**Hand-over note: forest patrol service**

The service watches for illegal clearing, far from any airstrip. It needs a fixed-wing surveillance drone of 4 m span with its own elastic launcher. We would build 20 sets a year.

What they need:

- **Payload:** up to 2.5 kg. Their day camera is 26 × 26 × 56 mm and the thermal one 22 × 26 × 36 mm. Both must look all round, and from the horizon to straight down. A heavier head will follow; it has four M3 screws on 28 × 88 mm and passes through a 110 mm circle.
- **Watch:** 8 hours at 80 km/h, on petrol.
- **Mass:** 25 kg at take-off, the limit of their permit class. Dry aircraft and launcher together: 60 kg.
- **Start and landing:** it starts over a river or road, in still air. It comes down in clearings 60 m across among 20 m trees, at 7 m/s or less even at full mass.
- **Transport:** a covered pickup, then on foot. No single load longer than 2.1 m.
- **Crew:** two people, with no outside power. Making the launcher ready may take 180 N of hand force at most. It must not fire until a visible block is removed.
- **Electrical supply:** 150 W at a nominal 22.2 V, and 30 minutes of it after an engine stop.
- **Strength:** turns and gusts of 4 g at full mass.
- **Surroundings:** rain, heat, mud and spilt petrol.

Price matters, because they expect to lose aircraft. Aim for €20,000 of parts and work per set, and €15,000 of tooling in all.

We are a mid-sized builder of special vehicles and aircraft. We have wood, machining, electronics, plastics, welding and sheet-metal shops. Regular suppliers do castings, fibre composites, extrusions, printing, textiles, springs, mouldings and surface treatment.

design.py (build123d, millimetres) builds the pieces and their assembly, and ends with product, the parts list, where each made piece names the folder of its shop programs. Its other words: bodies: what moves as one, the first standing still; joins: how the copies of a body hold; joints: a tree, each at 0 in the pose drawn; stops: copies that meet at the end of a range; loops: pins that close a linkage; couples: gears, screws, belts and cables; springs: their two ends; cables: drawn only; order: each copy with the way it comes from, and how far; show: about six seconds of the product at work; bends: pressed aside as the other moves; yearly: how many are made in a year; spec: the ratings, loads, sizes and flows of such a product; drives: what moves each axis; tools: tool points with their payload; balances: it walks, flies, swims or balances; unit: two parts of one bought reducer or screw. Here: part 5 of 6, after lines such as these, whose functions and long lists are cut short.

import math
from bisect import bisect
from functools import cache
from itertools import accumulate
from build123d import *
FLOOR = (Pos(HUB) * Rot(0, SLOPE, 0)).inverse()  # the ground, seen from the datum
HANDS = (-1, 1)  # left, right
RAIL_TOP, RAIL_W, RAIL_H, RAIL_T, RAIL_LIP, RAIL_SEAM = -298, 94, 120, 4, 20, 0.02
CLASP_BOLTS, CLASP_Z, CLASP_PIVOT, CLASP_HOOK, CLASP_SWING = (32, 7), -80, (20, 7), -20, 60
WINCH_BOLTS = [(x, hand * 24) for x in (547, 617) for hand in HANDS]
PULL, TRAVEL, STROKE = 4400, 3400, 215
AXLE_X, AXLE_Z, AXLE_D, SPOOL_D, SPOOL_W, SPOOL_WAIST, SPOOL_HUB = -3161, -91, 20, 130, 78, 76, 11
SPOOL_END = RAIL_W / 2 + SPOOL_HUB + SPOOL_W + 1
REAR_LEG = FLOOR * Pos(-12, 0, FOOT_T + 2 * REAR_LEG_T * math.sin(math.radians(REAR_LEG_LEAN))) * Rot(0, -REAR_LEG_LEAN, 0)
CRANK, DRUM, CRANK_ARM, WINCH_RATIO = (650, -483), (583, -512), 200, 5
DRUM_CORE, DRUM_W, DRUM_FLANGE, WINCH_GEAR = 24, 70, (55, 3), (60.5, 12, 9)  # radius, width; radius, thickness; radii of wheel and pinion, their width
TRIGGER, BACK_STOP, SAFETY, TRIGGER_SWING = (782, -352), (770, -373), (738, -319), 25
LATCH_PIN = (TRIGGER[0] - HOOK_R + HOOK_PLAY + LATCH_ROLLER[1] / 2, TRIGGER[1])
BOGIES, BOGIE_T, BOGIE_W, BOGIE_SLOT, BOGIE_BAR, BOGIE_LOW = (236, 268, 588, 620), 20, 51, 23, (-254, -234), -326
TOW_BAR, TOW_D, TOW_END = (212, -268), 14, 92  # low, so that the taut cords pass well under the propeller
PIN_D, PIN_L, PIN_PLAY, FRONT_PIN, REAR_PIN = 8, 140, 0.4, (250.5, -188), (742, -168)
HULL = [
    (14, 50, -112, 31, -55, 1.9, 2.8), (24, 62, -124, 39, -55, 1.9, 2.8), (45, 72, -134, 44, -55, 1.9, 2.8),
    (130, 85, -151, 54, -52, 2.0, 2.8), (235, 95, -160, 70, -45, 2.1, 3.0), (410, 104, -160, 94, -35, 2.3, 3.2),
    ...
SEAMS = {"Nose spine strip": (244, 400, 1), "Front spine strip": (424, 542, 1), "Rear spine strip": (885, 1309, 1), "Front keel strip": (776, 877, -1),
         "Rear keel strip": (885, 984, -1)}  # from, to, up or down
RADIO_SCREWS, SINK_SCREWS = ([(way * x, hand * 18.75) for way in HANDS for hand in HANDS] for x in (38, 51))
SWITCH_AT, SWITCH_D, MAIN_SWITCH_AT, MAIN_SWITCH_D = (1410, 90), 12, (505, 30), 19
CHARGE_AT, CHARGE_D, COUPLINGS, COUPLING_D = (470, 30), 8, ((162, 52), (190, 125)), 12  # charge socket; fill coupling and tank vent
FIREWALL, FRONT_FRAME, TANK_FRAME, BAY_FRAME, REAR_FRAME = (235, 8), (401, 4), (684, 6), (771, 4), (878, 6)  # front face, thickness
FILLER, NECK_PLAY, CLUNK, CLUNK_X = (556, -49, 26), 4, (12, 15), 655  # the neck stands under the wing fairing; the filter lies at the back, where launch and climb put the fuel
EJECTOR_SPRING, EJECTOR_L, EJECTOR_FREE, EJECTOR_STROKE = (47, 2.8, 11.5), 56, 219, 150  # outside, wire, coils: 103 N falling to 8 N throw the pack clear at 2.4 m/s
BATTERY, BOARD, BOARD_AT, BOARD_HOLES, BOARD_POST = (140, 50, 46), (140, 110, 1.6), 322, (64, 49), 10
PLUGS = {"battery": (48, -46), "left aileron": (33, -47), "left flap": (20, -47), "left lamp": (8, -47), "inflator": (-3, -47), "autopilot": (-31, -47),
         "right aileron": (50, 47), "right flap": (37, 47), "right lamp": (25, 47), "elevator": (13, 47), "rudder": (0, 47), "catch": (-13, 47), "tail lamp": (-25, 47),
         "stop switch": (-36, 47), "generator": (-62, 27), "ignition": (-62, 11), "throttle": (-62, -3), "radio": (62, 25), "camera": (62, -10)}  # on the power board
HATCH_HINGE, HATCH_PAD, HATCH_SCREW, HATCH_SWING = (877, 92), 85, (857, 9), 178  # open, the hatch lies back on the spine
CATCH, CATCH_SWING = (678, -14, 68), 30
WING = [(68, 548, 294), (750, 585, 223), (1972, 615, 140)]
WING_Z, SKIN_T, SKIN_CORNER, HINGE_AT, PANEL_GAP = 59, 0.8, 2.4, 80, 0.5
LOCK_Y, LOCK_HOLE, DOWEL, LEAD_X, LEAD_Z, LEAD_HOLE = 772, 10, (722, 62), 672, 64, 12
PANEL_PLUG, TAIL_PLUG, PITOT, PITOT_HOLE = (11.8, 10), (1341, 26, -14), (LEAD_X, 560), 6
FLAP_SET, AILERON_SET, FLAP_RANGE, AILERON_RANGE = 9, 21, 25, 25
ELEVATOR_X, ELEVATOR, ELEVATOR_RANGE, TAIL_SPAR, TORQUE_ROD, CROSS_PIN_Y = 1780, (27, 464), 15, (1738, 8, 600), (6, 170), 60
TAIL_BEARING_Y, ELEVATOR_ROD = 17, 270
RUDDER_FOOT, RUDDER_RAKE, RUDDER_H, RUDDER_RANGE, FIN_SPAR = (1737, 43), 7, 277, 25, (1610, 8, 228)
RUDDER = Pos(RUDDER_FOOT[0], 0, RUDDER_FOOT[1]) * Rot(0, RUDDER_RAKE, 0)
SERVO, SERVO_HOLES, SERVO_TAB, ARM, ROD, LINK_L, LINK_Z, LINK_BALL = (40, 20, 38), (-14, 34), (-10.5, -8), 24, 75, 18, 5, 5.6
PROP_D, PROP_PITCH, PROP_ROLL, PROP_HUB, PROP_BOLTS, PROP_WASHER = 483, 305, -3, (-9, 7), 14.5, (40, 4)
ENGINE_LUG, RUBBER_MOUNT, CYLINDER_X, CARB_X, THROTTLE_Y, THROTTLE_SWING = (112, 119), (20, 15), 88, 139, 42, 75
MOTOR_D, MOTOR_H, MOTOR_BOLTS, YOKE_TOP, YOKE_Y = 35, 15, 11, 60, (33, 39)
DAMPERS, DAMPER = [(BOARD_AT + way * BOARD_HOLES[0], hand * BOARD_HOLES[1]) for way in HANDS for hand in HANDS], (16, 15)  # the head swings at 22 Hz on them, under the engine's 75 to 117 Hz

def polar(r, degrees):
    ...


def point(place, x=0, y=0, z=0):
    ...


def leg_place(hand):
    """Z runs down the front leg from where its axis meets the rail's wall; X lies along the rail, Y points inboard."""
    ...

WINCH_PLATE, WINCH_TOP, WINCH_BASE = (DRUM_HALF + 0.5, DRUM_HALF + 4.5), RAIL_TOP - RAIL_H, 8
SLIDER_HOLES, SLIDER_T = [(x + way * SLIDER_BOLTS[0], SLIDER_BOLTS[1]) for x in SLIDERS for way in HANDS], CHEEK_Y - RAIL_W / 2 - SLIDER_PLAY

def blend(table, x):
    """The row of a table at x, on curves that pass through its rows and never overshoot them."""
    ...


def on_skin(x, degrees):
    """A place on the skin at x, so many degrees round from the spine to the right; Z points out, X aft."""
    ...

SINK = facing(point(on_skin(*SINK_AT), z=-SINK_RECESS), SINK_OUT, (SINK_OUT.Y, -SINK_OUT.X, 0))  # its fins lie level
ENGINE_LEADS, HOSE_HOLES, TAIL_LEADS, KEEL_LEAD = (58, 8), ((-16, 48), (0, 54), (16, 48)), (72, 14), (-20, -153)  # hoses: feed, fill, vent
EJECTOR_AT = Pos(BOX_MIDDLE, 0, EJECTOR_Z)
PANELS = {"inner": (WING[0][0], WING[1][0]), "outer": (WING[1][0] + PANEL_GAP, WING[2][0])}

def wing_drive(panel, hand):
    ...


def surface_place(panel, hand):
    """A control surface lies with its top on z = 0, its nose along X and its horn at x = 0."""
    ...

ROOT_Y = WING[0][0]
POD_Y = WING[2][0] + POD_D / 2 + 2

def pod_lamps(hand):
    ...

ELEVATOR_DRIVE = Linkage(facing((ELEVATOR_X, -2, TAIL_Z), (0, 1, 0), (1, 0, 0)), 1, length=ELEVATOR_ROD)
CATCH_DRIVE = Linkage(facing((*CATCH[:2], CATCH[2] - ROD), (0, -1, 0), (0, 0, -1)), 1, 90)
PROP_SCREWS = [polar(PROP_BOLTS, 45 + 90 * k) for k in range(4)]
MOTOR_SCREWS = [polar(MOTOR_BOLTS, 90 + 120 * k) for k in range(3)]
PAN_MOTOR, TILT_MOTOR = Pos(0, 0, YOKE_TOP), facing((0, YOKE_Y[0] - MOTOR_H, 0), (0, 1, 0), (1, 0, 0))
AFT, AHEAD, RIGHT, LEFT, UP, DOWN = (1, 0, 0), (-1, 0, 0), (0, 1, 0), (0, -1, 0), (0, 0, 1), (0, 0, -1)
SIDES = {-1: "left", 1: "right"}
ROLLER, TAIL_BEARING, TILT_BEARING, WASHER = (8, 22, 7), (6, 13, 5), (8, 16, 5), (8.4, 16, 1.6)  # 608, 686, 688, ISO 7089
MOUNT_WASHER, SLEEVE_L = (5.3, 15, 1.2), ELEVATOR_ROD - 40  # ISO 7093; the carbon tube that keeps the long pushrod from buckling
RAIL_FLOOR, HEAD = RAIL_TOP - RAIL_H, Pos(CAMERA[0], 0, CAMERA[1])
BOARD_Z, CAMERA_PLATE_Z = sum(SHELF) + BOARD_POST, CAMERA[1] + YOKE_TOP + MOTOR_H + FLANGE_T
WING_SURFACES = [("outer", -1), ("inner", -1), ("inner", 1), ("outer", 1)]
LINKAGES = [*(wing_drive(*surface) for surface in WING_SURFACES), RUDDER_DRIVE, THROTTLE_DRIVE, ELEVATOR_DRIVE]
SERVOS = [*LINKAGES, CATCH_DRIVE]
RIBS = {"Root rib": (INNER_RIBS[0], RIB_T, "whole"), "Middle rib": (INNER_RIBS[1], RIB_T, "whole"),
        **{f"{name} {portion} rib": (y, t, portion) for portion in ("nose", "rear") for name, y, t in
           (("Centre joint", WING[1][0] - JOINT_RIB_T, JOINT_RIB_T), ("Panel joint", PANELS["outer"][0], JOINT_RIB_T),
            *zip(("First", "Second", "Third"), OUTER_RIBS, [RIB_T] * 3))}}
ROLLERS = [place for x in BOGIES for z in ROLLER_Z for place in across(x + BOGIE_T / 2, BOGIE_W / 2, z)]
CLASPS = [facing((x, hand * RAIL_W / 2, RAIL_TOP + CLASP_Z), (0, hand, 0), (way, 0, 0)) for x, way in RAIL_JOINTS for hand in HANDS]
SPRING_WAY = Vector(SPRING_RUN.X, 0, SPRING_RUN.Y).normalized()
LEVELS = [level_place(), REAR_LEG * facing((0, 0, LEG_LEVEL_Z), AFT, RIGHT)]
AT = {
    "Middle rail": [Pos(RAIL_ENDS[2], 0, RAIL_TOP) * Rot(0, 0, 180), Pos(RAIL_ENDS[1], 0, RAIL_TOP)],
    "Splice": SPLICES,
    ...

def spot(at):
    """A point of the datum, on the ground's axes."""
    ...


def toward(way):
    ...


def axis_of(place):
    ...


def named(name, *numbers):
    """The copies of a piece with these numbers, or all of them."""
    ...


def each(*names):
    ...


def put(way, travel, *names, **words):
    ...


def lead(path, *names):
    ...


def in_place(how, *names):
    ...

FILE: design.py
def fit(name, *numbers, travel=25):
    """Each copy goes in along its own axis."""
    return [step for copy in named(name, *numbers) for step in put(axis_of(AT[name][int(copy.split("-")[1]) - 1]), travel, copy)]


def group(name, first, *steps):
    return [{"group": name, "steps": [{"put": each(*first)}, *sum(steps, [])]}]


def members(steps):
    return [copy for step in steps for copy in (members(step["steps"]) if "group" in step else step["put"]) if copy[0] != "@"]


def made(material, finish, *names, **words):
    return {name: {"folder": name.lower().replace(" ", "_"), "material": material, "finish": finish, **words} for name in names}


def bought(sold_as, *names, **words):
    return {name: {"bought": sold_as, **words} for name in names}


def thread(d, start, end, male=False):
    return {"male": male, "d": d, "pitch": {2.5: 0.45, 3: 0.5, 4: 0.7, 5: 0.8, 6: 1, 8: 1.25}[d], "from": list(start), "to": list(end)}


def both(*names):
    return [f"{name} {side_name}" for name in names for side_name in SIDES.values()]


def joined(how, copy, *others):
    return [[copy, other, how] for other in each(*others)]


def hinge(name, on, at, axis, limits=None, **words):
    return {"name": name, "type": "hinge", "on": on, "moves": name, "at": spot(at), "axis": toward(axis), **({"range": limits} if limits else {}), **words}


def slide(name, on, moves, at, axis, travel, **words):
    return {"name": name, "type": "slide", "on": on, "moves": moves, "at": spot(at), "axis": toward(axis), "range": [0, travel], **words}


RAIL_GREY, CARRIAGE_GREY, HULL_GREY, WING_GREY = "#a9b5c3 paint", "#c3cad2 paint", "#4b4c50 paint", "#8f99aa paint"
SHEET, BAR, STRONG, NYLON = "aluminium 5052-H32", "aluminium 6061-T6", "aluminium 7075-T6", "white plastic"
ENGINE = "two-stroke petrol motor 30 cc 2.7 kW with carburettor, silencer, Hall sensor and 24 V 150 W generator"
WINCH = "hand winch 800 kg, spur gearbox 5:1 with load brake"
CLASP, TRACK_ROLLER = "over-centre clasp 60 x 28", "track roller 8 x 24 x 10, full of needles, 7 kN static"
SERVO_UNIT = "digital servo 40 x 20, 18 to 32 V, 1.2 A peak, 2.5 N m, steel gears, magnetic encoder"
GIMBAL_MOTOR = "brushless gimbal motor 35 x 15, 12 V, hollow shaft with slip ring, magnetic encoder and driver"
INSIDE_PRINTS = ("Nose ring", "Parachute box", "Rear lug seat", "Servo foot", "Throttle bracket", "Service frame", "Catch bracket", "Ejector", "Spring seat", "Thimble",
                 "Joiner nose", *both("Frame cleat", "Front cover cleat", "Rear cover cleat", "Floor cleat", "Longeron"))
OUTSIDE_PRINTS = ("Cowl", "Tail ring", "Riser clip", "Mast foot", "Rear launch lug", "Parachute hatch", "Belly cover", "Service cover", "Tail cone",
                  "Tail end", "Fin", "Rudder", "Rudder servo hatch", "Rod fairing", "Yoke", "Camera ball", "Ball cap", "Wing fairing", "Cushion tray", "Cushion lid",
                  *both("Tip pod"))
PIECES = {
    **made(SHEET, RAIL_GREY, *both("Rear rail", "Front rail", "Rear leg"), "Middle rail", "Splice", "Rear foot", "Front foot"),
    **made(BAR, RAIL_GREY, "Tail plate", "Leg socket", *both("Front leg")),
    **made("alloy steel 42CrMo4", "zinc steel", "Spool axle", "Tow bar", "Trigger", "Latch axle"),
    **made("spring steel", "zinc steel", "Trigger spring", "Ejector spring"),
    **made(BAR, CARRIAGE_GREY, "Cheek"),
    **made("PA12", "#e9dfcb plastic", "Guide block"),
    **made(BAR, "aluminium", "Stop plate", "Striker", "Spacer", "Bogie", "Standoff", "Hub washer", "Tilt axle", "Horn", "Rudder horn", "Elevator horn", "Camera plate",
           "Head flange", "Front lug seat"),
    **made(STRONG, HULL_GREY, "Front launch lug"),
    **made("aluminium 6063-T6", "aluminium", "Heat sink"),
    **made("stainless steel 304", "stainless steel", "Fork", "Latch guide", "Bridle lug", "Eye plate", "Torque rod", "Clamp plate"),
    **made("acetal (POM)", "#e9dfcb plastic", "Spool"),
    **made("acetal (POM)", "black plastic", "Latch sleeve", "Trigger ring"),
    **made("PC", HULL_GREY, *both("Fuselage shell")),
    **made("PC", WING_GREY, *both("Inner top skin", "Inner bottom skin", "Outer top skin", "Outer bottom skin")),
    **made("plywood", "birch", "Firewall", "Front frame", "Tank frame", "Bay frame", "Rear frame", "Shelf", "Deck", "Bay floor", "Rear floor", "Battery stop",
           "Inner rear spar", "Outer rear spar", *RIBS),
    **made("PA12", NYLON, *INSIDE_PRINTS),
    **made("PA12", HULL_GREY, *OUTSIDE_PRINTS),
    **made("PA12", WING_GREY, "Tailplane", "Elevator", *both("Aileron servo hatch", "Flap servo hatch")),
    **made("PA6", NYLON, "Fuel tank"),
    **made("spruce", WING_GREY, *both("Aileron", "Flap")),
    **made(STRONG, "aluminium", "Latch post", "Main spar", "Joiner", "Joiner socket", "Front web", "Rear web", "Tail spar", "Fin spar"),
    **made(SHEET, "aluminium", *both("Root plate")),
    **made("FR4", "green plastic", "Power board"),
    # Every machine screw without a lock nut has a patch of thread lock, whether or not its name says so
    **bought("ISO7380 M3x6", "Head screw", "Damper screw"),
    **bought("ISO7380 M3x8", "Radio screw"),
    **bought("ISO7380 M4x6", "Clasp screw"),
    **bought("ISO7380 M4x14", "Level screw"),
    **bought("ISO7380 M5x12", "Tie post", "Bridle screw"),
    **bought("ISO7380 M5x16", "Mount screw"),
    **bought("ISO7380 M5x20", "Guide screw", "Seat screw"),
    **bought("ISO7380 M6x10", "Splice screw with thread lock"),
    **bought("ISO7380 M6x12", "Rear wing bolt"),
    **bought("ISO7380 M6x16", "Cheek screw with thread lock", "Front wing bolt"),
    **bought("ISO7380 M6x20", "Striker screw"),
    **bought("ISO7380 M6x35", "Post screw"),
    **bought("ISO7380 M8x12", "Winch screw with thread lock"),
    **bought("ISO7380 M8x16", "Spool screw"),
    **bought("ISO7380 M8x20", "Latch screw", "Roller screw", "Stop screw with thread lock"),
    **bought("ISO7380 M10x25", "Spacer screw"),
    **bought("ISO4762 M2.5x6", "Motor screw"),
    **bought("ISO4762 M3x6", "Hatch screw"),
    **bought("ISO4762 M3x8", "Link screw"),
    **bought("ISO4762 M3x10", "Catch pin"),
    **bought("ISO4762 M5x25", "Lock screw", finish="#b8262c paint"),
    **bought("ISO4762 M5x16", "Engine screw"),
    **bought("ISO4762 M5x20", "Rear lug screw"),
    **bought("ISO4762 M5x25", "Front lug screw"),
    **bought("ISO4762 M5x30", "Hub screw"),
    **bought("ISO4762 M5x110", "Spring bolt"),
    **bought("ISO4762 M6x30", "Fork bolt"),
    **bought("ISO4762 M6x50", "Leg bolt"),
    **bought("ISO4762 M10x110", "Cross bolt"),
    **bought("DIN315 M10", "Wing nut"),
    **bought("ISO7040 M5", "Tie post nut", "Guide nut", "Spring nut"),
    **bought("ISO7040 M6", "Leg nut", "Fork nut"),
    **bought("ISO4026 M3x6", "Set screw"),
    **bought("ISO7089 M8", "Roller washer"),
    **bought("TAPPING 2.9x9.5", "Cowl screw", "Service screw", "Cone screw", "Hinge screw", "Firewall screw", "Servo screw", "Belly screw", "Flank screw",
             "Fairing screw", "Box screw", "Sink screw", "Plate screw"),
    **bought("INSERT M5x7", "Bridle insert", "Lug insert"),
    **bought("INSERT M4x8", "Eye insert"),
    **bought("ISO2338 8x140", "Launch pin"),
    **bought("ISO2338 8x32", "Stub pin"),
    **bought("ISO2338 8x24", "Wing dowel"),
    **bought("ISO2338 8x20", "Latch pin"),
    **bought("ISO2338 3x24", "Rudder pin"),
    **bought("ISO2338 2x30", "Tip pin"),
    **bought("ISO2338 2x10", "Cross pin"),
    # The rods' threads lock themselves in the nylon links, and set each surface's neutral
    **bought(f"ROD M3x{ROD - 20}", "Pushrod"),
    **bought(f"ROD M3x{ELEVATOR_ROD - 20}", "Elevator pushrod"),
    **bought("MAGNET 6x2", "Cover magnet"),
    **bought("FOOT 10x3", "Bumper"),
    **bought("self-adhesive rubber buffer 10 x 15", "Head bumper", material="rubber NBR", finish="black rubber", grams=1.2),
    **bought("panel socket 5.5 x 2.1 with its ring nut", "Charge socket", material="brass", finish="steel", grams=4),
    **bought("BEARING 608", "Roller inner ring", "Roller outer ring"),
    **bought("BEARING 686", "Tail bearing inner ring", "Tail bearing outer ring"),
    **bought("BEARING 688", "Tilt bearing inner ring", "Tilt bearing outer ring"),
    **bought("wide washer 8.4 x 24 x 2", "Spool washer", material="stainless steel", finish="stainless steel", grams=6),
    **bought("wide washer 5.3 x 15 x 1.2", "Mount washer", "Seat washer", material="stainless steel", finish="stainless steel", grams=1.5),
    **bought("clamp collar 20 x 40 x 15", "Axle collar", material="steel", finish="zinc steel", grams=105),
    **bought("cable tie 3.6 mm, parts at 180 N", "Break tie", material="PA6", finish="white plastic", grams=0.4, flexible=True),
    **bought(f"carbon tube 5 x 3 x {SLEEVE_L}", "Pushrod sleeve", material="carbon epoxy", finish="black plastic", grams=4.5),
    **bought(CLASP, "Clasp", material="stainless steel", finish="stainless steel", grams=17),
    **bought(CLASP, "Clasp lever", material="stainless steel", finish="stainless steel", grams=22),
    **bought("keeper for an over-centre clasp", "Clasp keeper", material="stainless steel", finish="stainless steel", grams=13),
    **bought("knurled thumb screw DIN 464 M6 x 10", "Thumb screw", material="stainless steel", finish="stainless steel", grams=28,
             threads=[thread(6, (0, 0, 0), (0, 0, -10), True)]),
    **bought(TRACK_ROLLER, "Latch roller inner ring", material="steel", finish="steel", grams=5),
    **bought(TRACK_ROLLER, "Latch roller outer ring", material="steel", finish="steel", grams=23),
    **bought("knurled thumb screw DIN 464 M3 x 6", "Board screw", material="stainless steel", finish="stainless steel", grams=4,
             threads=[thread(3, (0, 0, 0), (0, 0, -6), True)]),
    **bought("PTFE-lined bush 16 x 18 x 8", "Trigger bush", material="bronze", finish="bronze", grams=3),
    **bought("pull handle 16 x 120", "Lanyard handle", material="aluminium", finish="aluminium", grams=62),
    **bought("screw-on spirit level 70 x 30", "Level", material="ABS", finish="white plastic", grams=14),
    **bought("screw-on spirit level 70 x 30", "Vial", material="acrylic", finish="#b9d44a plastic", grams=2),
    **bought("cellular polyurethane buffer stock 76 x 104, 450 kg/m3", "Buffer", material="foam", finish="black rubber", grams=1540),
    **bought("headed ground pin 25 x 500", "Ground pin", material="steel", finish="zinc steel", grams=110),
    **bought("hooked ground stake 8 mm", "Stake", material="stainless steel", finish="stainless steel", grams=28),
    **bought("screw anchor 8 x 400 with helix 80, collar and hook", "Screw anchor", material="steel", finish="zinc steel", grams=38),
    **bought("ring pin 6 x 94 with ball detent", "Safety pin", material="stainless steel", finish="stainless steel", grams=35),
    **bought(WINCH, "Winch frame", material="steel", finish="zinc steel", grams=1650,
             threads=[thread(8, (x, y, WINCH_TOP), (x, y, WINCH_TOP - WINCH_BASE)) for x, y in WINCH_BOLTS]),
    **bought(WINCH, "Winch drum", material="steel", finish="zinc steel", grams=1350),
    **bought(WINCH, "Winch crank", material="steel", finish="zinc steel", grams=540),
    **bought(WINCH, "Winch grip", material="PP", finish="#c8201c plastic", grams=40),
    **bought("tee nut M6", "Wing tee nut", material="steel", finish="zinc steel", grams=3, threads=[thread(6, (0, 0, 1), (0, 0, -7.5))]),
    **bought("hexagon spacer M3 x 10", "Board post", material="aluminium", finish="aluminium", grams=1, threads=[thread(3, (0, 0, 0), (0, 0, BOARD_POST))]),
    **bought("eye bolt M4", "Tail eye", material="stainless steel", finish="stainless steel", grams=6, threads=[thread(4, (0, 0, 0), (0, 0, -8), True)]),
    **bought("rubber mount 20 x 15, M5, 70 Shore A", "Engine mount", material="rubber NBR", finish="black rubber", grams=14,
             threads=[thread(5, (0, 0, 0), (0, 0, 7.5)), thread(5, (0, 0, RUBBER_MOUNT[1]), (0, 0, RUBBER_MOUNT[1] + 10), True)]),
    **bought("wire-rope isolator 16 x 15, M3, 2.5 N/mm", "Damper", material="stainless steel", finish="stainless steel", grams=4,
             threads=[thread(3, (0, 0, 0), (0, 0, 4)), thread(3, (0, 0, DAMPER[1]), (0, 0, DAMPER[1] + 10), True)]),
    **bought(ENGINE, "Engine", material="aluminium", finish="aluminium", grams=860),
    **bought(ENGINE, "Crankshaft", material="steel", finish="steel", grams=240, threads=[thread(5, (*p, -PROP_HUB[1]), (*p, -19)) for p in PROP_SCREWS]),
    **bought(ENGINE, "Generator stator", material="steel", finish="copper", grams=190),
    **bought(ENGINE, "Generator rotor", material="steel", finish="blackened steel", grams=150),
    **bought(ENGINE, "Silencer", material="aluminium", finish="aluminium", grams=60),
    **bought(ENGINE, "Throttle lever", material="steel", finish="zinc steel", grams=10, threads=[thread(3, (0, ARM, LINK_Z), (0, ARM, LINK_Z - 3))]),
    **bought("electronic ignition unit 4.8 to 8.4 V 0.8 A with isolated speed output", "Ignition unit", material="aluminium", finish="aluminium", grams=130),
    **bought("generator regulator, three phases in, 25 V 6 A out", "Generator regulator", material="aluminium", finish="aluminium", grams=110),
    **bought("two-blade carbon propeller 19 x 12", "Propeller", material="carbon epoxy", finish="black plastic", grams=110),
    **bought("screw-clamped tank stopper 21 mm with three barbed tubes and hose clips", "Tank stopper", material="rubber NBR", finish="black rubber", grams=24),
    **bought("felt clunk filter 12 x 15", "Clunk filter", material="brass", finish="brass", grams=10),
    **bought("tank vent 12 mm with roll-over ball", "Tank vent", material="aluminium", finish="aluminium", grams=8),
    **bought("self-adhesive nitrile foam pad 100 x 24 x 7", "End pad", material="foam", finish="black rubber", grams=2.5),
    **bought("self-adhesive nitrile foam pad 60 x 60 x 12", "Top pad", material="foam", finish="black rubber", grams=6),
    **bought("self-adhesive nitrile foam sheet, cut to size", *both("Tank saddle"), material="foam", finish="black rubber", grams=22),
    **bought("glass-epoxy sheet 0.5, cut to size", "Bilge liner", material="glass epoxy", finish="#c9cfa8 plastic", grams=64, flexible=True),
    **bought("nylon tube 6 x 4 x 14", "Drain spout", material="PA6", finish="black plastic", grams=0.3),
    **bought("dry-break fuel coupling 12 mm", "Fuel coupling", material="aluminium", finish="aluminium", grams=7),
    **bought("sewn webbing strop 20 mm, 12 kN", "Strop", material="fabric", finish="white plastic", grams=12, flexible=True),
    **bought("parachute release unit with watchdog and backup cell, 24 V servo output", "Release unit", material="ABS", finish="black plastic", grams=40),
    **bought("XT60 plug and socket", "Battery plug", material="PA6", finish="#d8b62c plastic", grams=7),
    **bought("glass-epoxy strip 20 x 0.8", *SEAMS, material="glass epoxy", finish="#c9cfa8 plastic", grams=6, flexible=True),
    **{f"{name} {s}": {"bought": "two-part polyurethane pour foam, 35 kg/m3", "material": "foam", "finish": "#d8c58a plastic", "grams": grams}
       for name, grams in (("Inner core", 105), ("Nose core", 20), ("Rear core", 48)) for s in SIDES.values()},
    **bought("packed parachute 11 m2 with pilot chute", "Parachute", material="fabric", finish="#d9601f plastic", grams=1300),
    **bought("folded landing airbag", "Landing cushion", material="fabric", finish="grey plastic", grams=450),
    **bought("airbag inflator 40 mm, 24 V 2 A, 5 kPa", "Cushion inflator", material="PA6", finish="black plastic", grams=110),
    **bought("spring hinge 30 mm, 400 N mm", "Hinge fixed leaf", material="stainless steel", finish="stainless steel", grams=9),
    **bought("spring hinge 30 mm, 400 N mm", "Hinge moving leaf", material="stainless steel", finish="stainless steel", grams=12,
             threads=[thread(3, (HATCH_SCREW[0], hand * HATCH_SCREW[1], HATCH_PAD), (HATCH_SCREW[0], hand * HATCH_SCREW[1], HATCH_PAD - 3)) for hand in HANDS]),
    **bought("lithium battery 22.2 V 5 Ah with protection, charge control and thermistor", "Battery", material="PVC", finish="#23408c plastic", grams=720),
    **bought("hook-and-loop strap 20 mm", "Battery strap", material="fabric", finish="black plastic", grams=6, flexible=True),
    **bought("autopilot 5 V with damped gyros, accelerometers and barometer", "Autopilot", material="aluminium", finish="black paint", grams=95),
    **bought("command and video radio 12 V 20 W", "Radio", material="aluminium", finish="aluminium", grams=160,
             threads=[thread(3, (*at, 0), (*at, -7)) for at in RADIO_SCREWS]),
    **bought("satellite receiver with compass 5 V", "Satellite receiver", material="ABS", finish="black plastic", grams=45),
    **bought("blade antenna 263 mm, 50 ohm", "Antenna mast", material="glass epoxy", finish="#26272a paint", grams=45),
    **bought("pitot probe with airspeed sensor 5 V", "Pitot probe", material="aluminium", finish="aluminium", grams=18),
    **bought("keyed twelve-pin push-pull connector 12 mm, 5 A", "Panel socket", "Panel plug", material="PA6", finish="black plastic", grams=3),
    **bought("floating twelve-pin blind-mate connector 12 mm, 5 A", "Joint socket", "Joint plug", material="PA6", finish="black plastic", grams=3),
    **bought("LED position lamp 12 V 1 W", "Lamp", material="PC", finish="white plastic", grams=3),
    **bought("latching push switch 12 mm, sealed", "Ignition stop switch", material="stainless steel", finish="stainless steel", grams=9),
    **bought("latching push switch 19 mm, sealed, 20 A", "Main switch", material="stainless steel", finish="stainless steel", grams=22),
    **bought(SERVO_UNIT, "Servo", material="aluminium", finish="black plastic", grams=66),
    **bought(SERVO_UNIT, "Servo arm", material="aluminium", finish="aluminium", grams=6, threads=[thread(3, (0, ARM, LINK_Z), (0, ARM, LINK_Z - 3))]),
    **bought("ball link M3", "Ball link", material="PA6", finish="black plastic", grams=0.5, threads=[thread(3, (8, 0, 2.5), (LINK_L, 0, 2.5))]),
    **bought("ball link M3", "Link ball", material="steel", finish="steel", grams=0.5),
    **bought(GIMBAL_MOTOR, "Gimbal stator", material="aluminium", finish="black paint", grams=38,
             threads=[thread(2.5, (*p, MOTOR_H), (*p, MOTOR_H - 5)) for p in MOTOR_SCREWS]),
    **bought(GIMBAL_MOTOR, "Gimbal rotor", material="steel", finish="black paint", grams=26, threads=[thread(2.5, (*p, 0), (*p, 4)) for p in MOTOR_SCREWS]),
    **bought("zoom block camera 12 V 3 W with gyro", "Day camera", material="aluminium", finish="black paint", grams=70),
    **bought("thermal camera core 640 x 512, 1 W", "Thermal camera", material="aluminium", finish="black paint", grams=35),
    **bought("glass window 22 x 2", "Day window", material="glass", finish="clear", grams=2),
    **bought("germanium window 18 x 2", "Thermal window", material="glass", finish="#30343a plastic", grams=3),
    **bought("glass-reinforced hinge tape 18 mm", *both("Aileron hinge tape", "Flap hinge tape"), material="PET", finish=WING_GREY, grams=5, flexible=True),
    **bought("sealing tape 46 mm", *both("Joint band"), material="PVC", finish="#c2c9d4 plastic", grams=5, flexible=True),
}

AILERON_LIMITS = {hand: [-AILERON_RANGE + hand * AILERON_SET, AILERON_RANGE + hand * AILERON_SET] for hand in HANDS}
FLAP_LIMITS = [-FLAP_SET, FLAP_RANGE - FLAP_SET]
CONTROLS = [
    ("left aileron", ["Aileron left-1", "Horn-1"], AILERON_LIMITS[-1], {"flexes": "Aileron hinge tape left-1"}),
    ("left flap", ["Flap left-1", "Horn-2"], FLAP_LIMITS, {"flexes": "Flap hinge tape left-1"}),
    ("right flap", ["Flap right-1", "Horn-3"], FLAP_LIMITS, {"flexes": "Flap hinge tape right-1"}),
    ("right aileron", ["Aileron right-1", "Horn-4"], AILERON_LIMITS[1], {"flexes": "Aileron hinge tape right-1"}),
    ("rudder", each("Rudder", "Rudder horn"), [-RUDDER_RANGE, RUDDER_RANGE], {}),
    ("throttle", each("Throttle lever"), [0, THROTTLE_SWING], {}),
    ("elevator", each("Elevator", "Torque rod", "Elevator horn", "Set screw", "Cross pin") + named("Tail bearing inner ring", 1, 2), [-ELEVATOR_RANGE, ELEVATOR_RANGE], {}),
]
PUSHRODS = [*named("Pushrod"), "Elevator pushrod-1"]


def servo_steps(n, mount):
    """Servo n is screwed to its mount."""
    drive = SERVOS[n - 1]
    sink = point(drive.case, y=-drive.way if n <= 4 else drive.way) - point(drive.case)
    return group(f"servo {n}", [mount], put(sink, 45, f"Servo-{n}", f"Servo arm-{n}"), fit("Servo screw", *range(4 * n - 3, 4 * n + 1)))


def rod_steps(n, *ends):
    """The links go on the rod, and the rod on its arm and horn."""
    along = axis_of(LINKAGES[n - 1].rod)
    sleeve = put(along, ELEVATOR_ROD, "Pushrod sleeve") if LINKAGES[n - 1] is ELEVATOR_DRIVE else []
    return [*group(f"rod {n}", [PUSHRODS[n - 1]], sleeve, *(put(along * way, 12, f"Ball link-{k}", f"Link ball-{k}") for way, k in zip(HANDS, (2 * n - 1, 2 * n)))),
            *put(LINKAGES[n - 1].axis, 6, f"@rod {n}"), *fit("Link screw", *(2 * n - end for end in ends or (1, 0)), travel=9)]

def surface_steps(n, name, hand):
    drive, s = LINKAGES[n - 1], SIDES[hand]
    return [*servo_steps(n, f"{name} servo hatch {s}"), *put(point(drive.case, y=hand) - point(drive.case), 40, f"@servo {n}"),
            *group(f"{s} {name.lower()}", [f"{name} {s}"], put(axis_of(surface_place(*WING_SURFACES[n - 1])), 20, f"Horn-{n}")),
            *put(AFT, 30, f"@{s} {name.lower()}"), *put(UP, 10, f"{name} hinge tape {s}"), *rod_steps(n)]


def centre_wing_steps(hand):
    k, s, out = 1 + (hand > 0), SIDES[hand], (0, hand, 0)
    return [*put(out, 720, f"Root plate {s}"), *put(out, 720, f"Root rib-{k}"), *put((0, -hand, 0), 15, f"Panel socket-{k}"), *put(out, 380, f"Middle rib-{k}"),
            *put(AHEAD, 20, f"Centre joint nose rib-{k}"),
            *put(AFT, 20, f"Centre joint rear rib-{k}"), *put(AFT, 20, f"Inner rear spar-{k}"), *put(out, 200, f"Joiner-{k}"),
            *put(out, 30, f"Wing dowel-{k}", f"Joint socket-{k}", f"Joiner nose-{k}"),
            *put(DOWN, 40, f"Inner bottom skin {s}"), *put(UP, 40, f"Inner top skin {s}"), *in_place("poured", f"Inner core {s}"), *surface_steps(k + 1, "Flap", hand)]


def panel_steps(hand):
    k, s, out = 1 + (hand > 0), SIDES[hand], (0, hand, 0)
    ribs = lambda portion: [f"{name} {portion} rib-{k}" for name in ("Panel joint", "First", "Second", "Third")]
    return [*group(f"{s} panel", [f"Joiner socket-{k}"], put(AHEAD, 20, f"Front web-{k}"), put(AFT, 20, f"Rear web-{k}"), put(AHEAD, 20, *ribs("nose")),
                   put(AFT, 20, *ribs("rear")), put((0, -hand, 0), 20, f"Joint plug-{k}"), put(AFT, 20, f"Outer rear spar-{k}"), put(DOWN, 40, f"Outer bottom skin {s}"),
                   put(UP, 40, f"Tip pod {s}"), put(UP, 40, f"Outer top skin {s}"), in_place("poured", f"Nose core {s}", f"Rear core {s}"),
                   fit("Lamp", 3 * k - 2, 3 * k - 1, 3 * k), surface_steps(3 * k - 2, "Aileron", hand)),
            *put(out, 210, f"@{s} panel"), *fit("Lock screw", k), *in_place("wound", f"Joint band {s}")]


def leg_steps(hand):
    k, s, down = 1 + (hand > 0), SIDES[hand], axis_of(leg_place(hand))
    return [*group(f"{s} leg", [f"Front leg {s}"], put(down, 20, f"Front foot-{k}")), *put(down, 90, f"@{s} leg"), *fit("Leg bolt", k, travel=60), *fit("Leg nut", k)]


def cheek_steps(hand):
    k, s, bolts = 1 + (hand > 0), SIDES[hand], range(1 + (hand > 0), 2 * len(SLIDER_HOLES) + 1, 2)
    return [*group(f"{s} cheek", [f"Cheek-{k}"], put((0, -hand, 0), 20, *named("Guide block", k, k + 2)), fit("Guide screw", *bolts), fit("Guide nut", *bolts),
                   fit("Tie post", k), fit("Tie post nut", k)), *put((0, hand, 0), 50, f"@{s} cheek")]


FRONT_RAILS, REAR_RAILS, REAR_LEGS = (each(*both(name)) for name in ("Front rail", "Rear rail", "Rear leg"))
SKY = axis_of(FLOOR)
CARRIAGE_STEPS = group(
    "carriage", ["Latch post"], put(UP, 100, "Bogie"), fit("Post screw", travel=40), put(AHEAD, 20, "Striker"), fit("Striker screw"),
    put(LEFT, 20, "Fork-1"), put(RIGHT, 20, "Fork-2"), fit("Fork bolt", travel=40), fit("Fork nut"), put(UP, 25, "Latch roller inner ring", "Latch roller outer ring"),
    put(LEFT, 30, "Latch pin"), fit("Roller washer"),
    *(put(axis_of(place), 25, f"Roller inner ring-{n}", f"Roller outer ring-{n}") for n, place in enumerate(ROLLERS, 1)),
    fit("Roller screw"), cheek_steps(-1), put(RIGHT, 50, "Tow bar"), cheek_steps(1), fit("Cheek screw with thread lock"))
LAUNCHER_STEPS = [
    {"put": ["Middle rail-1"]}, *put(RIGHT, 30, "Middle rail-2"), *put(AFT, 220, "Splice-1"), *put(AHEAD, 220, "Splice-2"),
    *fit("Splice screw with thread lock"), *put(AFT, 420, *named("Spacer", 8, 9)), *put(AHEAD, 420, *named("Spacer", 10, 11)), *fit("Spacer screw", *range(15, 23), travel=30),
    *group("stop", ["Stop plate"], put(AFT, 20, "Buffer")),
    *group("front rail", FRONT_RAILS[:1], put(RIGHT, 30, FRONT_RAILS[1]), put(LEFT, 30, "Leg socket-1"), put(RIGHT, 30, "Leg socket-2"),
           put(AHEAD, 520, "Axle collar"), put(LEFT, 200, "Spool axle"), put(AHEAD, 480, "@stop"), fit("Stop screw with thread lock"),
           fit("Spool", travel=100), fit("Spool washer"), fit("Spool screw")),
    *put(AHEAD, 220, "@front rail"),
    *group("rear rail", REAR_RAILS[:1], put(RIGHT, 30, REAR_RAILS[1]), put(DOWN, 30, "Winch frame", "Winch drum", "Winch crank", "Winch grip"),
           fit("Winch screw with thread lock")),
    *put(AFT, 220, "@rear rail"), *fit("Thumb screw"), *fit("Clasp keeper"),
    *(step for n, place in enumerate(CLASPS, 1) for step in put(axis_of(place), 20, f"Clasp-{n}", f"Clasp lever-{n}")), *fit("Clasp screw"),
    *fit("Cross bolt", travel=120), *fit("Wing nut"), *leg_steps(-1), *leg_steps(1),
    *CARRIAGE_STEPS, *put(AFT, 480, "@carriage"), *put(AFT, 320, "Tail plate"), *put(AFT, 420, *named("Spacer", 1, 2, 3)), *fit("Spacer screw", *range(1, 7), travel=30),
    *group("trigger", ["Trigger"], put(LEFT, 20, "Trigger bush")),
    *group("latch", ["Latch axle-1"], put(LEFT, 60, "@trigger"), fit("Trigger ring", travel=45), put(LEFT, 60, "Latch guide-1"), put(RIGHT, 60, "Latch guide-2"),
           fit("Latch sleeve", travel=40), put(LEFT, 60, "Latch axle-2")),
    *lead([(0, 0, 12), (3, 0, 4), (3, 0, 3), (90, 0, 0)], "@latch"), *fit("Latch screw"), *put(AFT, 120, *named("Spacer", 4, 5, 6, 7)),
    *put(SPRING_WAY, 100, "Trigger spring"),
    *group("rear leg", REAR_LEGS[:1], put(RIGHT, 30, REAR_LEGS[1]), put(-SKY, 20, "Rear foot")), *put(point(REAR_LEG, 1) - point(REAR_LEG), 130, "@rear leg"),
    *fit("Spacer screw", *range(7, 15), travel=30), *fit("Spring bolt", travel=120), *fit("Spring nut"), *put(SKY, 30, "Lanyard handle"), *fit("Ground pin", travel=40),
    *(step for n, place in enumerate(LEVELS, 1) for step in put(axis_of(place), 20, f"Level-{n}", f"Vial-{n}")), *fit("Level screw"),
    *put(LEFT, 110, "Safety pin"), *fit("Stake", travel=300), *fit("Screw anchor", travel=60)]
CAMERA_STEPS = [
    *group("ball", ["Camera ball"], put(RIGHT, 30, "Gimbal stator-2", "Gimbal rotor-2"), fit("Motor screw", 10, 11, 12, travel=10),
           lead([(0, 0, 2.5), (0, -60, 0)], "Day camera"), lead([(0, 0, 2.5), (0, -60, 0)], "Thermal camera"), put(DOWN, 10, "Day window", "Thermal window"),
           put(LEFT, 20, "Ball cap")),
    *group("camera head", ["Yoke"], put(UP, 20, "Gimbal stator-1", "Gimbal rotor-1"), fit("Motor screw", 4, 5, 6), put(DOWN, 110, "@ball"),
           fit("Motor screw", 7, 8, 9, travel=8),
           put(LEFT, 8, "Tilt bearing inner ring", "Tilt bearing outer ring"), put(LEFT, 18, "Tilt axle"), put(UP, 20, "Head flange"), fit("Motor screw", 1, 2, 3))]
TAIL_STEPS = [
    *group("tail end", ["Tail end"], *(put((0, hand, 0), 20, f"Tail bearing inner ring-{k}", f"Tail bearing outer ring-{k}") for k, hand in enumerate(HANDS, 1)),
           lead([(0, 0, -15), (-80, 0, 0)], "Elevator horn"), put(LEFT, 140, "Torque rod"), fit("Set screw", travel=90), put(AFT, 20, "Eye insert"),
           put(AFT, 20, "Eye plate"), fit("Plate screw"), put(AFT, 20, "Tail eye"), fit("Lamp", 7), fit("Rudder pin", 1)),
    *servo_steps(7, "Servo foot-1"),
    *group("elevator drive", ["@servo 7"], rod_steps(7, 1)),
    *group("tail", ["Tail cone"], put(AHEAD, 460, "@elevator drive"), put(axis_of(on_skin(*SWITCH_AT)), 30, "Ignition stop switch"), put(AFT, 90, "@tail end"),
           fit("Link screw", 14),
           put(LEFT, 340, "Tail spar"), put(LEFT, 80, "Elevator-1"), put(RIGHT, 80, "Elevator-2"), fit("Cross pin"), put(LEFT, 480, "Tailplane-1"),
           put(RIGHT, 480, "Tailplane-2"),
           fit("Tip pin", travel=45), put(UP, 70, "Fin spar"), group("rudder", ["Rudder"], put(LEFT, 20, "Rudder horn")), put(axis_of(RUDDER), 20, "@rudder"),
           put(UP, 340, "Fin"), fit("Rudder pin", 2, travel=55), servo_steps(5, "Rudder servo hatch"), put(RIGHT, 50, "@servo 5"), rod_steps(5), put(LEFT, 30, "Rod fairing"))]
AIRCRAFT_STEPS = [
    *CAMERA_STEPS, *TAIL_STEPS, *servo_steps(6, "Throttle bracket"), *servo_steps(8, "Catch bracket"),
    *group("rear seat", ["Rear lug seat"], fit("Lug insert")),
    *group("centre wing", ["Main spar"], put(LEFT, 780, "Thimble"), in_place("tied", "Strop"), centre_wing_steps(-1), centre_wing_steps(1), put(DOWN, 20, "Pitot probe")),
    *group("shelf", ["Shelf"], put(DOWN, 20, "Damper"), fit("Board post"), put(DOWN, 30, "Camera plate"), fit("Damper screw"), put(UP, 30, "Power board"), fit("Board screw")),
    *group("firewall", ["Firewall"], put(AHEAD, 20, "Nose ring"), fit("Bridle insert"), fit("Engine mount"), fit("Mount washer"), fit("Mount screw"),
           put(AFT, 20, "Front lug seat"), fit("Seat washer"), fit("Seat screw"),
           put(AHEAD, 30, "Ignition unit", "Generator regulator"), put(AHEAD, 30, "@servo 6"), fit("Firewall screw"), fit("Standoff"),
           put(AHEAD, 90, "Engine", "Crankshaft", "Generator stator", "Generator rotor", "Silencer", "Throttle lever"), fit("Engine screw"), rod_steps(6)),
    *group("cassette", ["Parachute box"], put(DOWN, 60, "Ejector"), put(DOWN, 60, "Ejector spring"), put(DOWN, 40, "Spring seat")),
    *group("tank", ["Fuel tank"], lead([(0, 0, 20), (FILLER[0] - CLUNK_X, FILLER[1], 0), (0, 0, 200)], "Clunk filter"), put(UP, 30, "Tank stopper"), put(DOWN, 30, *both("Tank saddle"))),
    *group("front frame", ["Front frame"], put(AFT, 10, *named("End pad", 1, 2)), put(AHEAD, 10, "Bumper", "Head bumper")),
    *group("radio cover", ["Service cover"], put(axis_of(SINK), 20, "Heat sink"), fit("Sink screw"), put(-axis_of(SINK), 30, "Radio"), fit("Radio screw")),
    *group("aircraft", ["Deck"], fit("Wing tee nut"), put(DOWN, 20, *both("Longeron"), "Top pad"), lead([(20, 0, 0), (0, 0, 70)], "@servo 8"), put(AFT, 20, "Rear frame"),
           put(AHEAD, 20, "Bay floor"), put(AHEAD, 20, "Tank frame"), put(AHEAD, 10, *named("End pad", 3, 4)), put(DOWN, 110, "Bay frame"), lead([(-3, 0, 0), (0, 0, -60)], "@tank"),
           put(AHEAD, 20, "@front frame"), put(DOWN, 70, "Bilge liner"), put(AFT, 20, *both("Frame cleat")), put(LEFT, 20, "Floor cleat left"), put(RIGHT, 20, "Floor cleat right"),
           put(UP, 200, "@cassette"), fit("Box screw"), put(AFT, 20, "Rear floor"), put(DOWN, 20, *both("Front cover cleat", "Rear cover cleat")), put(UP, 20, "Battery stop"),
           put(AHEAD, 20, "@shelf"), put(AHEAD, 20, "@firewall"), put(UP, 30, "Autopilot", "Release unit", "Battery plug", "Satellite receiver"),
           put(UP, 30, "Battery"), in_place("wound", "Battery strap"), lead([(-4, 0, 0), (0, 0, 40)], "Hinge fixed leaf", "Hinge moving leaf"), fit("Hinge screw"),
           put(LEFT, 130, "Fuselage shell left"), put(RIGHT, 130, "@rear seat", "Tail ring", *SEAMS), put(AFT, 20, "Panel socket-3"),
           group("right shell", ["Fuselage shell right"], put(LEFT, 30, "Service frame"), put(axis_of(on_skin(*MAIN_SWITCH_AT)), 35, "Main switch"),
                 put(axis_of(on_skin(*CHARGE_AT)), 20, "Charge socket")),
           put(RIGHT, 130, "@right shell"), fit("Flank screw"), put(DOWN, 20, "Drain spout"), put(DOWN, 130, "@camera head"), fit("Head screw", travel=130),
           put(RIGHT, 60, "@radio cover"), fit("Service screw"), put(AHEAD, 260, "Cowl"), fit("Cowl screw"), fit("Fuel coupling"), fit("Tank vent"), fit("Bridle lug"), fit("Bridle screw"),
           put(DOWN, 30, "Front launch lug", "Rear launch lug"), fit("Front lug screw", travel=30), fit("Rear lug screw"), put(LEFT, 130, "Launch pin"), fit("Stub pin"),
           put(UP, 20, "Riser clip", "Mast foot"), put(UP, 20, "Antenna mast"), put(AHEAD, 30, "Propeller"), put(AHEAD, 20, "Hub washer"), fit("Hub screw", travel=35),
           group("tray", ["Cushion tray"], put(UP, 60, "Cushion inflator"), put(DOWN, 10, *named("Cover magnet", 1, 2, 3, 4))), put(DOWN, 30, "@tray"),
           put(DOWN, 50, "Landing cushion"), group("lid", ["Cushion lid"], put(UP, 10, *named("Cover magnet", 5, 6, 7, 8))), put(DOWN, 20, "@lid"),
           put(DOWN, 70, "Belly cover"), fit("Belly screw"), fit("Panel plug", 3), put(AFT, 40, "@tail"), fit("Cone screw"),
           put(UP, 80, "@centre wing"), fit("Clamp plate"), fit("Front wing bolt"), fit("Rear wing bolt"), fit("Panel plug", 1, 2, travel=10),
           put(UP, 70, "Wing fairing"), fit("Fairing screw", travel=70), put(UP, 240, "Parachute"),
           put(UP, 70, "Parachute hatch"), fit("Hatch screw"), fit("Catch pin", travel=100), panel_steps(-1), panel_steps(1))]

MOVING = {
    "propeller": each("Crankshaft", "Generator rotor", "Propeller", "Hub washer", "Hub screw"),
    "camera pan": each("Yoke", "Gimbal rotor-1", "Gimbal stator-2", "Tilt bearing outer ring") + named("Motor screw", *range(4, 10)),
    "camera tilt": each("Camera ball", "Ball cap", "Gimbal rotor-2", "Tilt axle", "Tilt bearing inner ring", "Day camera", "Thermal camera", "Day window",
                    "Thermal window") + named("Motor screw", 10, 11, 12),
    "hatch catch": ["Servo arm-8", "Catch pin-1"],
    "ejector": each("Ejector"),
    "parachute": each("Parachute"),
    "hatch": each("Parachute hatch", "Hinge moving leaf", "Hatch screw"),
    **{body: pieces for n, (name, pieces, _, _) in enumerate(CONTROLS, 1) for body, pieces in (
        (f"{name} servo", [f"Servo arm-{n}", f"Link screw-{2 * n - 1}", f"Link ball-{2 * n - 1}"]),
        (f"{name} rod", [PUSHRODS[n - 1], *named("Ball link", 2 * n - 1, 2 * n)]), (name, [*pieces, f"Link screw-{2 * n}", f"Link ball-{2 * n}"]))},
}
MOVING["elevator rod"] += each("Pushrod sleeve")
BODIES = {
    "launcher": ["Middle rail-1"], "left spool": ["Spool-1"], "right spool": ["Spool-2"], "trigger": each("Trigger", "Trigger bush"), "safety pin": ["Safety pin-1"],
    **{f"clasp {n}": [f"Clasp lever-{n}"] for n in range(1, len(CLASPS) + 1)},
    "latch roller": each("Latch roller outer ring"), "winch crank": each("Winch crank", "Winch grip"), "winch drum": ["Winch drum-1"],
    "carriage": [copy for copy in members(CARRIAGE_STEPS) if "outer ring" not in copy] + each("Break tie"),
    **{f"roller {n}": [f"Roller outer ring-{n}"] for n in range(1, len(ROLLERS) + 1)},
    "airframe": [copy for copy in members(AIRCRAFT_STEPS) if copy not in sum(MOVING.values(), [])],
    **MOVING,
}
RELEASED = {"safety pin": 310, "trigger": TRIGGER_SWING}
OPENED, PACK_RISE = {"hatch catch": CATCH_SWING, "hatch": HATCH_SWING}, 120
JOINTS = [
    *(hinge(f"{s} spool", "launcher", point(place, z=SPOOL_W / 2), RIGHT) for s, place in zip(SIDES.values(), AT["Spool"])),
    hinge("winch crank", "launcher", (CRANK[0], 0, CRANK[1]), RIGHT, holds_by=["Winch frame-1", "Winch crank-1"]),
    hinge("winch drum", "launcher", (DRUM[0], 0, DRUM[1]), RIGHT),
    *(hinge(f"clasp {n}", "launcher", point(place, CLASP_PIVOT[0], 0, CLASP_PIVOT[1]), point(place, y=1) - point(place), [0, CLASP_SWING],
            holds_by=[f"Clasp lever-{n}", f"Clasp-{n}"]) for n, place in enumerate(CLASPS, 1)),
    slide("safety pin", "launcher", "safety pin", (SAFETY[0], 0, SAFETY[1]), LEFT, RELEASED["safety pin"], loose=True),
    hinge("trigger", "launcher", (TRIGGER[0], 0, TRIGGER[1]), RIGHT, [0, TRIGGER_SWING], after={"safety pin": RELEASED["safety pin"]}),
    slide("launch", "launcher", "carriage", (BOGIES[0], 0, RAIL_TOP), AHEAD, TRAVEL + STROKE, after=RELEASED, holds_by="load"),
    hinge("latch roller", "carriage", (LATCH_PIN[0], 0, LATCH_PIN[1]), RIGHT),
    *(hinge(f"roller {n}", "carriage", point(place, z=ROLLER[2] / 2), RIGHT) for n, place in enumerate(AT["Roller"], 1)),
    slide("fly off", "carriage", "airframe", (FRONT_PIN[0], 0, FRONT_PIN[1]), AHEAD, 1500, comes_out=True),
    hinge("propeller", "airframe", (CYLINDER_X, 0, 0), AHEAD),
    hinge("camera pan", "airframe", point(HEAD * PAN_MOTOR), UP),
    hinge("camera tilt", "camera pan", point(HEAD), RIGHT, [-10, 100]),
    hinge("hatch catch", "airframe", point(CATCH_DRIVE.case), CATCH_DRIVE.axis, [0, CATCH_SWING]),
    # The ejector and the spring inside the bought hinge throw the hatch open, and the airflow lays it back
    hinge("hatch", "airframe", (HATCH_HINGE[0], 0, HATCH_HINGE[1]), RIGHT, [0, HATCH_SWING], after={"hatch catch": CATCH_SWING},
          holds_by=["Catch pin-1", "Parachute hatch-1"]),
    slide("ejector", "airframe", "ejector", point(EJECTOR_AT), UP, EJECTOR_STROKE, after=OPENED),
    # The pack flies on when the ejector stops, and the airflow draws its pilot chute
    slide("parachute", "ejector", "parachute", point(EJECTOR_AT), UP, PACK_RISE, after={**OPENED, "ejector": EJECTOR_STROKE}, comes_out=True, holds_by="load"),
    *(joint for drive, (name, _, limits, words) in zip(LINKAGES, CONTROLS) for joint in (
        hinge(f"{name} servo", "airframe", point(drive.case), drive.axis * drive.way, limits),
        hinge(f"{name} rod", f"{name} servo", drive.eyes[0], drive.axis),
        hinge(name, "airframe", point(drive.frame), drive.axis * drive.way, **words))),
]

SHELLS, SKELETON = each(*both("Fuselage shell")), ("Firewall", "Front frame", "Tank frame", "Bay frame", "Rear frame", "Shelf", "Deck", "Bay floor", "Rear floor")
JOINS = [
    *joined("weld", "Middle rail-1", "Middle rail-2"), *joined("weld", *REAR_RAILS), *joined("weld", *FRONT_RAILS),
    *joined("weld", *REAR_LEGS), *joined("weld", "Rear foot-1", *REAR_LEGS),
    *(join for k, s in enumerate(SIDES.values(), 1) for join in (*joined("weld", f"Leg socket-{k}", f"Front rail {s}"), *joined("weld", f"Front foot-{k}", f"Front leg {s}"))),
    *(join for stake, foot in zip(each("Screw anchor", "Stake"), each("Front foot", "Rear foot")) for join in joined("rests", stake, foot)),
    *joined("clamp", "Spool axle-1", "Axle collar"), *(join for k in (1, 2) for join in joined("tie", f"Break tie-{k}", f"Tie post nut-{k}")),
    *joined("glue", "Stop plate-1", "Buffer"), *joined("press", "Trigger-1", "Trigger bush"), *joined("press", "Latch pin-1", "Fork"),
    *(join for pin in named("Ground pin") for join in joined("rests", pin, "Rear foot")),
    *joined("glue", *SHELLS), *joined("glue", SHELLS[1], "Service frame", "Main switch", "Charge socket", "Drain spout"), *joined("glue", "Cowl-1", "Fuel coupling", "Tank vent"),
    *(join for shell in SHELLS for join in joined("glue", shell, *SKELETON, "Bilge liner", "Tail ring", "Front lug seat", "Rear lug seat", "Front launch lug",
                    "Rear launch lug", "Mast foot", "Cushion tray", *SEAMS)),
    *joined("glue", "Firewall-1", "Shelf", "Nose ring"), *joined("glue", "Front frame-1", "Shelf", "Deck", "Bumper", "Head bumper", *named("End pad", 1, 2)),
    *joined("glue", "Rear frame-1", "Deck", "Bay floor", "Rear floor"), *joined("glue", "Bay floor-1", "Tank frame", "Bay frame", *both("Floor cleat")),
    *joined("glue", "Bay frame-1", *both("Frame cleat")), *joined("glue", "Parachute box-1", "Spring seat"), *joined("glue", "Main spar-1", "Thimble"),
    *joined("glue", "Deck-1", "Autopilot", "Catch bracket", "Release unit", "Battery plug", "Battery stop", "Top pad", *both("Longeron")), *joined("press", "Deck-1", "Wing tee nut"),
    *joined("glue", "Tank frame-1", *named("End pad", 3, 4)), *joined("glue", "Fuel tank-1", *both("Tank saddle")), *joined("glue", "Bilge liner-1", *both("Tank saddle")),
    *joined("glue", "Cushion tray-1", "Cushion inflator", "Landing cushion", *named("Cover magnet", 1, 2, 3, 4)),
    *joined("glue", "Cushion lid-1", "Landing cushion", *named("Cover magnet", 5, 6, 7, 8)),
    *(join for k in range(1, 5) for join in joined("magnet", f"Cover magnet-{k}", f"Cover magnet-{k + 4}")),
    *joined("glue", "Rear floor-1", "Satellite receiver", *both("Front cover cleat", "Rear cover cleat")), *joined("tie", "Battery strap-1", "Battery", "Deck"),
    *joined("press", "Fuel tank-1", "Tank stopper"), *joined("glue", "Mast foot-1", "Antenna mast"), *joined("glue", "Tail ring-1", "Riser clip", "Panel socket-3"),
    *joined("press", "Nose ring-1", "Bridle insert"), *joined("press", "Rear lug seat-1", "Lug insert"),
    *joined("glue", "Front launch lug-1", "Stub pin"), *joined("glue", "Rear launch lug-1", "Launch pin"),
    *joined("glue", "Yoke-1", "Tilt bearing outer ring"), *joined("glue", "Tilt axle-1", "Ball cap", "Tilt bearing inner ring"),
    *joined("glue", "Camera ball-1", "Ball cap", "Day camera", "Thermal camera", "Day window", "Thermal window"),
    *joined("glue", "Tail cone-1", "Tail end", "Fin", "Fin spar", "Servo foot-1", "Ignition stop switch"), *joined("press", "Tail end-1", "Eye insert"),
    *joined("glue", "Tail end-1", "Tail spar", "Lamp-7", "Rudder pin-1", *named("Tail bearing outer ring", 1, 2)), *joined("glue", "Tail spar-1", "Tailplane"),
    *joined("glue", "Fin-1", "Fin spar", "Tail end", "Rudder pin-2", "Rudder servo hatch", "Rod fairing"), *joined("glue", "Rudder-1", "Rudder horn"),
    *joined("glue", "Torque rod-1", "Elevator", "Cross pin", *named("Tail bearing inner ring", 1, 2)), *joined("glue", "Elevator pushrod-1", "Pushrod sleeve"),
    *joined("glue", "Inner bottom skin right-1", "Pitot probe"),
    *(join for k in (1, 2, 3) for join in joined("press", f"Panel socket-{k}", f"Panel plug-{k}")),
]
for k, s in enumerate(SIDES.values(), 1):
    inner = [f"{name}-{k}" for name in ("Root rib", "Middle rib", "Centre joint nose rib", "Centre joint rear rib")]
    outer = [f"{name} {portion} rib-{k}" for portion in ("nose", "rear") for name in ("Panel joint", "First", "Second", "Third")]
    JOINS += [
        *joined("glue", "Main spar-1", f"Root plate {s}", f"Joiner-{k}", *inner), *joined("glue", inner[0], f"Root plate {s}"),
        *joined("glue", f"Panel socket-{k}", f"Root plate {s}", inner[0]), *joined("glue", f"Joiner-{k}", f"Joiner nose-{k}"),
        *joined("glue", SHELLS[k - 1], f"Longeron {s}", f"Floor cleat {s}", f"Frame cleat {s}"), *joined("glue", f"Inner core {s}-1", "Main spar"),
        *joined("glue", inner[3], f"Wing dowel-{k}", f"Joint socket-{k}"), *joined("glue", outer[4], f"Joint plug-{k}"),
        *joined("glue", f"Front web-{k}", f"Joiner socket-{k}", *outer[:4]), *joined("glue", f"Rear web-{k}", f"Joiner socket-{k}", *outer[4:]),
        *(join for face in ("top", "bottom") for join in (
            *joined("glue", f"Inner {face} skin {s}-1", f"Inner rear spar-{k}", f"Joint band {s}", f"Inner core {s}", *inner),
            *joined("glue", f"Outer {face} skin {s}-1", f"Outer rear spar-{k}", f"Front web-{k}", f"Rear web-{k}", f"Tip pod {s}", f"Joint band {s}",
                    f"Nose core {s}", f"Rear core {s}", *outer))),
        *joined("glue", f"Inner bottom skin {s}-1", f"Inner top skin {s}", f"Flap servo hatch {s}"),
        *joined("glue", f"Outer bottom skin {s}-1", f"Outer top skin {s}", f"Aileron servo hatch {s}"),
        *joined("glue", f"Flap hinge tape {s}-1", f"Inner top skin {s}", f"Flap {s}"), *joined("glue", f"Aileron hinge tape {s}-1", f"Outer top skin {s}", f"Aileron {s}"),
        *joined("glue", f"Flap {s}-1", f"Horn-{k + 1}"), *joined("glue", f"Aileron {s}-1", f"Horn-{3 * k - 2}"),
        *joined("glue", f"Tip pod {s}-1", *named("Lamp", 3 * k - 2, 3 * k - 1, 3 * k)), *joined("glue", f"Tailplane-{k}", f"Tip pin-{k}"),
        *joined("glue", f"Elevator-{k}", f"Cross pin-{k}")]

# ---------------------------------------------------------------- leads, hoses and cords

def cable(d, finish, *route, bend=3.3):
    """A lead along straight runs with rounded corners. A body's name in the route holds the corners that follow it."""
    corners, body = [], "airframe"
    for stop in route:
        if isinstance(stop, str):
            body = stop
        else:
            corners.append((body, Vector(stop)))
    runs = [b - a for (_, a), (_, b) in zip(corners, corners[1:])]
    room = [run.length * (0.49 if 0 < k < len(runs) - 1 else 0.98) for k, run in enumerate(runs)]
    through = [(*corners[0], runs[0])]
    for k, ((body, at), before, after) in enumerate(zip(corners[1:], runs, runs[1:])):
        back = min(max(bend * d * math.tan(math.radians(before.get_angle(after)) / 2), d), *room[k:k + 2])
        through += [(body, at - before.normalized() * back, before), (body, at + after.normalized() * back, after)]
    return hanging(d, finish, *through, (*corners[-1], runs[-1]))


def hanging(d, finish, *through):
    return {"d": d, "finish": finish, "through": [[body, spot(at), toward(Vector(way).normalized())] for body, at, way in through]}


def twin(*route):
    """A red and a black core side by side."""
    return [cable(1.2, colour, *(Vector(at) + Vector(1, 0.5, 1) * (by / 2) for at in route), bend=6) for colour, by in PAIR]


def from_plug(name, rise=26, high=7):
    x, y = PLUGS[name]
    return [(BOARD_AT + x, y, BOARD_Z + BOARD[2] + z) for z in (high, high + rise)]


def lane(y, z, end):
    """Between tank and deck, from the front frame aft."""
    return [(FRONT_FRAME[0] - 28, y, z), (end, y, z)]


def into_wing(hand, y, dx, dz):
    """Up through the deck to the plug at the wing's root."""
    return [(LEAD_X - 50, hand * y, LANE_Z + dz), (LEAD_X + dx, hand * (ROOT_Y - 24 - dz), LANE_Z + dz), (LEAD_X + dx, hand * (ROOT_Y - 24 - dz), LEAD_Z + dz),
            (LEAD_X + dx, hand * ROOT_PLUG_Y, LEAD_Z + dz)]


def wing_leads(hand):
    s, step = SIDES[hand], 1.5
    run = lambda name, y, dx, dz: [*from_plug(f"{s} {name}"), *lane(hand * y, LANE_Z + dz, 440), *into_wing(hand, y, dx, dz)]
    to_servo = lambda panel: [point(wing_drive(panel, hand).case, z=-SERVO[2] - z) for z in (14, 0)]
    behind = lambda y, dx, dz: (LEAD_X + dx, hand * y, LEAD_Z + dz)
    socket, plug = WING[1][0] - PANEL_PLUG[1], PANELS["outer"][0] + PANEL_PLUG[1]
    front, rear, outer = (point(place, z=-8) for place in pod_lamps(hand))
    return [
        cable(2.5, BLACK, *run("flap", 66, step, -step)),
        cable(2.5, BLACK, behind(ROOT_SOCKET_Y, step, -step), behind(170, step, -step), *to_servo("inner")),
        cable(2.5, BLACK, *run("aileron", 66, step, step)),
        cable(2.5, BLACK, behind(ROOT_SOCKET_Y, step, step), behind(socket, step, step)),
        cable(2.5, BLACK, behind(plug, step, step), behind(plug + 14, step, step), *to_servo("outer")),
        *twin(*run("lamp", 69, -step, step)),
        *twin(behind(ROOT_SOCKET_Y, -step, step), behind(socket, -step, step)),
        *twin(behind(plug, -step, step), behind(775, -step, step), behind(795, -9, 0), behind(880, -9, 0), behind(930, 0, -1), behind(POD_Y, 0, -1),
              rear - (12, 0, 0), rear),
        *(cable(1.2, colour, rear + (0, -hand * 1.6, 2.5 * dz), front + (0, -hand * 1.6, 2.5 * dz)) for colour, dz in PAIR),
        *(cable(1.2, colour, *(at + (0, 0, dz) for at in (front, outer - (20, hand * 7, 0), outer - (0, hand * 7, 0), outer))) for colour, dz in PAIR)]


def tail_lead(d, finish, name, y, dy, dz, *rest):
    hole_y, hole_z = TAIL_LEADS[0] + dy, TAIL_LEADS[1] + dz
    at_plug = lambda *along: [Vector(TAIL_PLUG) + (dx, dy, dz) for dx in along]
    socket, plug = -PANEL_PLUG[1], PANEL_GAP + PANEL_PLUG[1]
    return [cable(d, finish, *from_plug(name), *lane(y, LANE_Z + dz, 790), (850, hole_y, hole_z), (960, hole_y, hole_z), *at_plug(socket - 20, socket)),
            cable(d, finish, *at_plug(plug, plug + 10), *rest)]


def along_skin(*stations, lift=2):
    return [point(on_skin(x, degrees), z=lift) if degrees % 360 else (x, 0, blend(HULL, x)[3] + lift) for x, degrees in stations]


def wrapped(start, centre, r, end):
    """The two corners of a cord that turns back round a pulley or a bar along Y: in above it, out below."""
    legs = [Vector(at) - Vector(centre) for at in (start, end)]
    aft = math.copysign(1, legs[0].X)
    first, last = (math.degrees(math.atan2(leg.Z, aft * leg.X) + way * math.acos(r / math.hypot(leg.X, leg.Z))) for leg, way in zip(legs, (1, -1)))
    step = (last + 360 - first) / 4
    corners = [polar(r / math.cos(math.radians(step)), angle) for angle in (first + step, last - step)]
    return [start, *(Vector(centre) + (aft * x, 0, z) for x, z in corners), end]


def launch_cords(hand):
    front, rear = (Vector(x, hand * BUNDLE_Y, z) for x, z in BUNDLES[hand])
    spool, r = (AXLE_X, hand * (SPOOL_END - 0.5 - SPOOL_W / 2), RAIL_TOP + AXLE_Z), SPOOL_WAIST / 2 + 3.3
    eye, loop = front + (Vector(spool) + (0, 0, r) - front).normalized() * 90, TOW_D / 2 + 0.8
    return [
        cable(3, "#33322d plastic", "launcher", *wrapped(eye, spool, r, (DRUM[0], hand * 16, DRUM[1] - DRUM_CORE - 1.5)), bend=r / 3),
        cable(7, "white plastic", "launcher", eye, front),
        hanging(BUNDLE_D, "#d9a79c plastic", ("launcher", front, (1, 0, -0.14)), ("carriage", rear, (1, 0, 0.33))),
        cable(4, "#d8dc3c plastic", "carriage", *wrapped(rear + (0, 0, 3), (TOW_BAR[0], hand * (TOW_END - 10), TOW_BAR[1]), loop, rear - (0, 0, 3)), bend=loop / 4)]
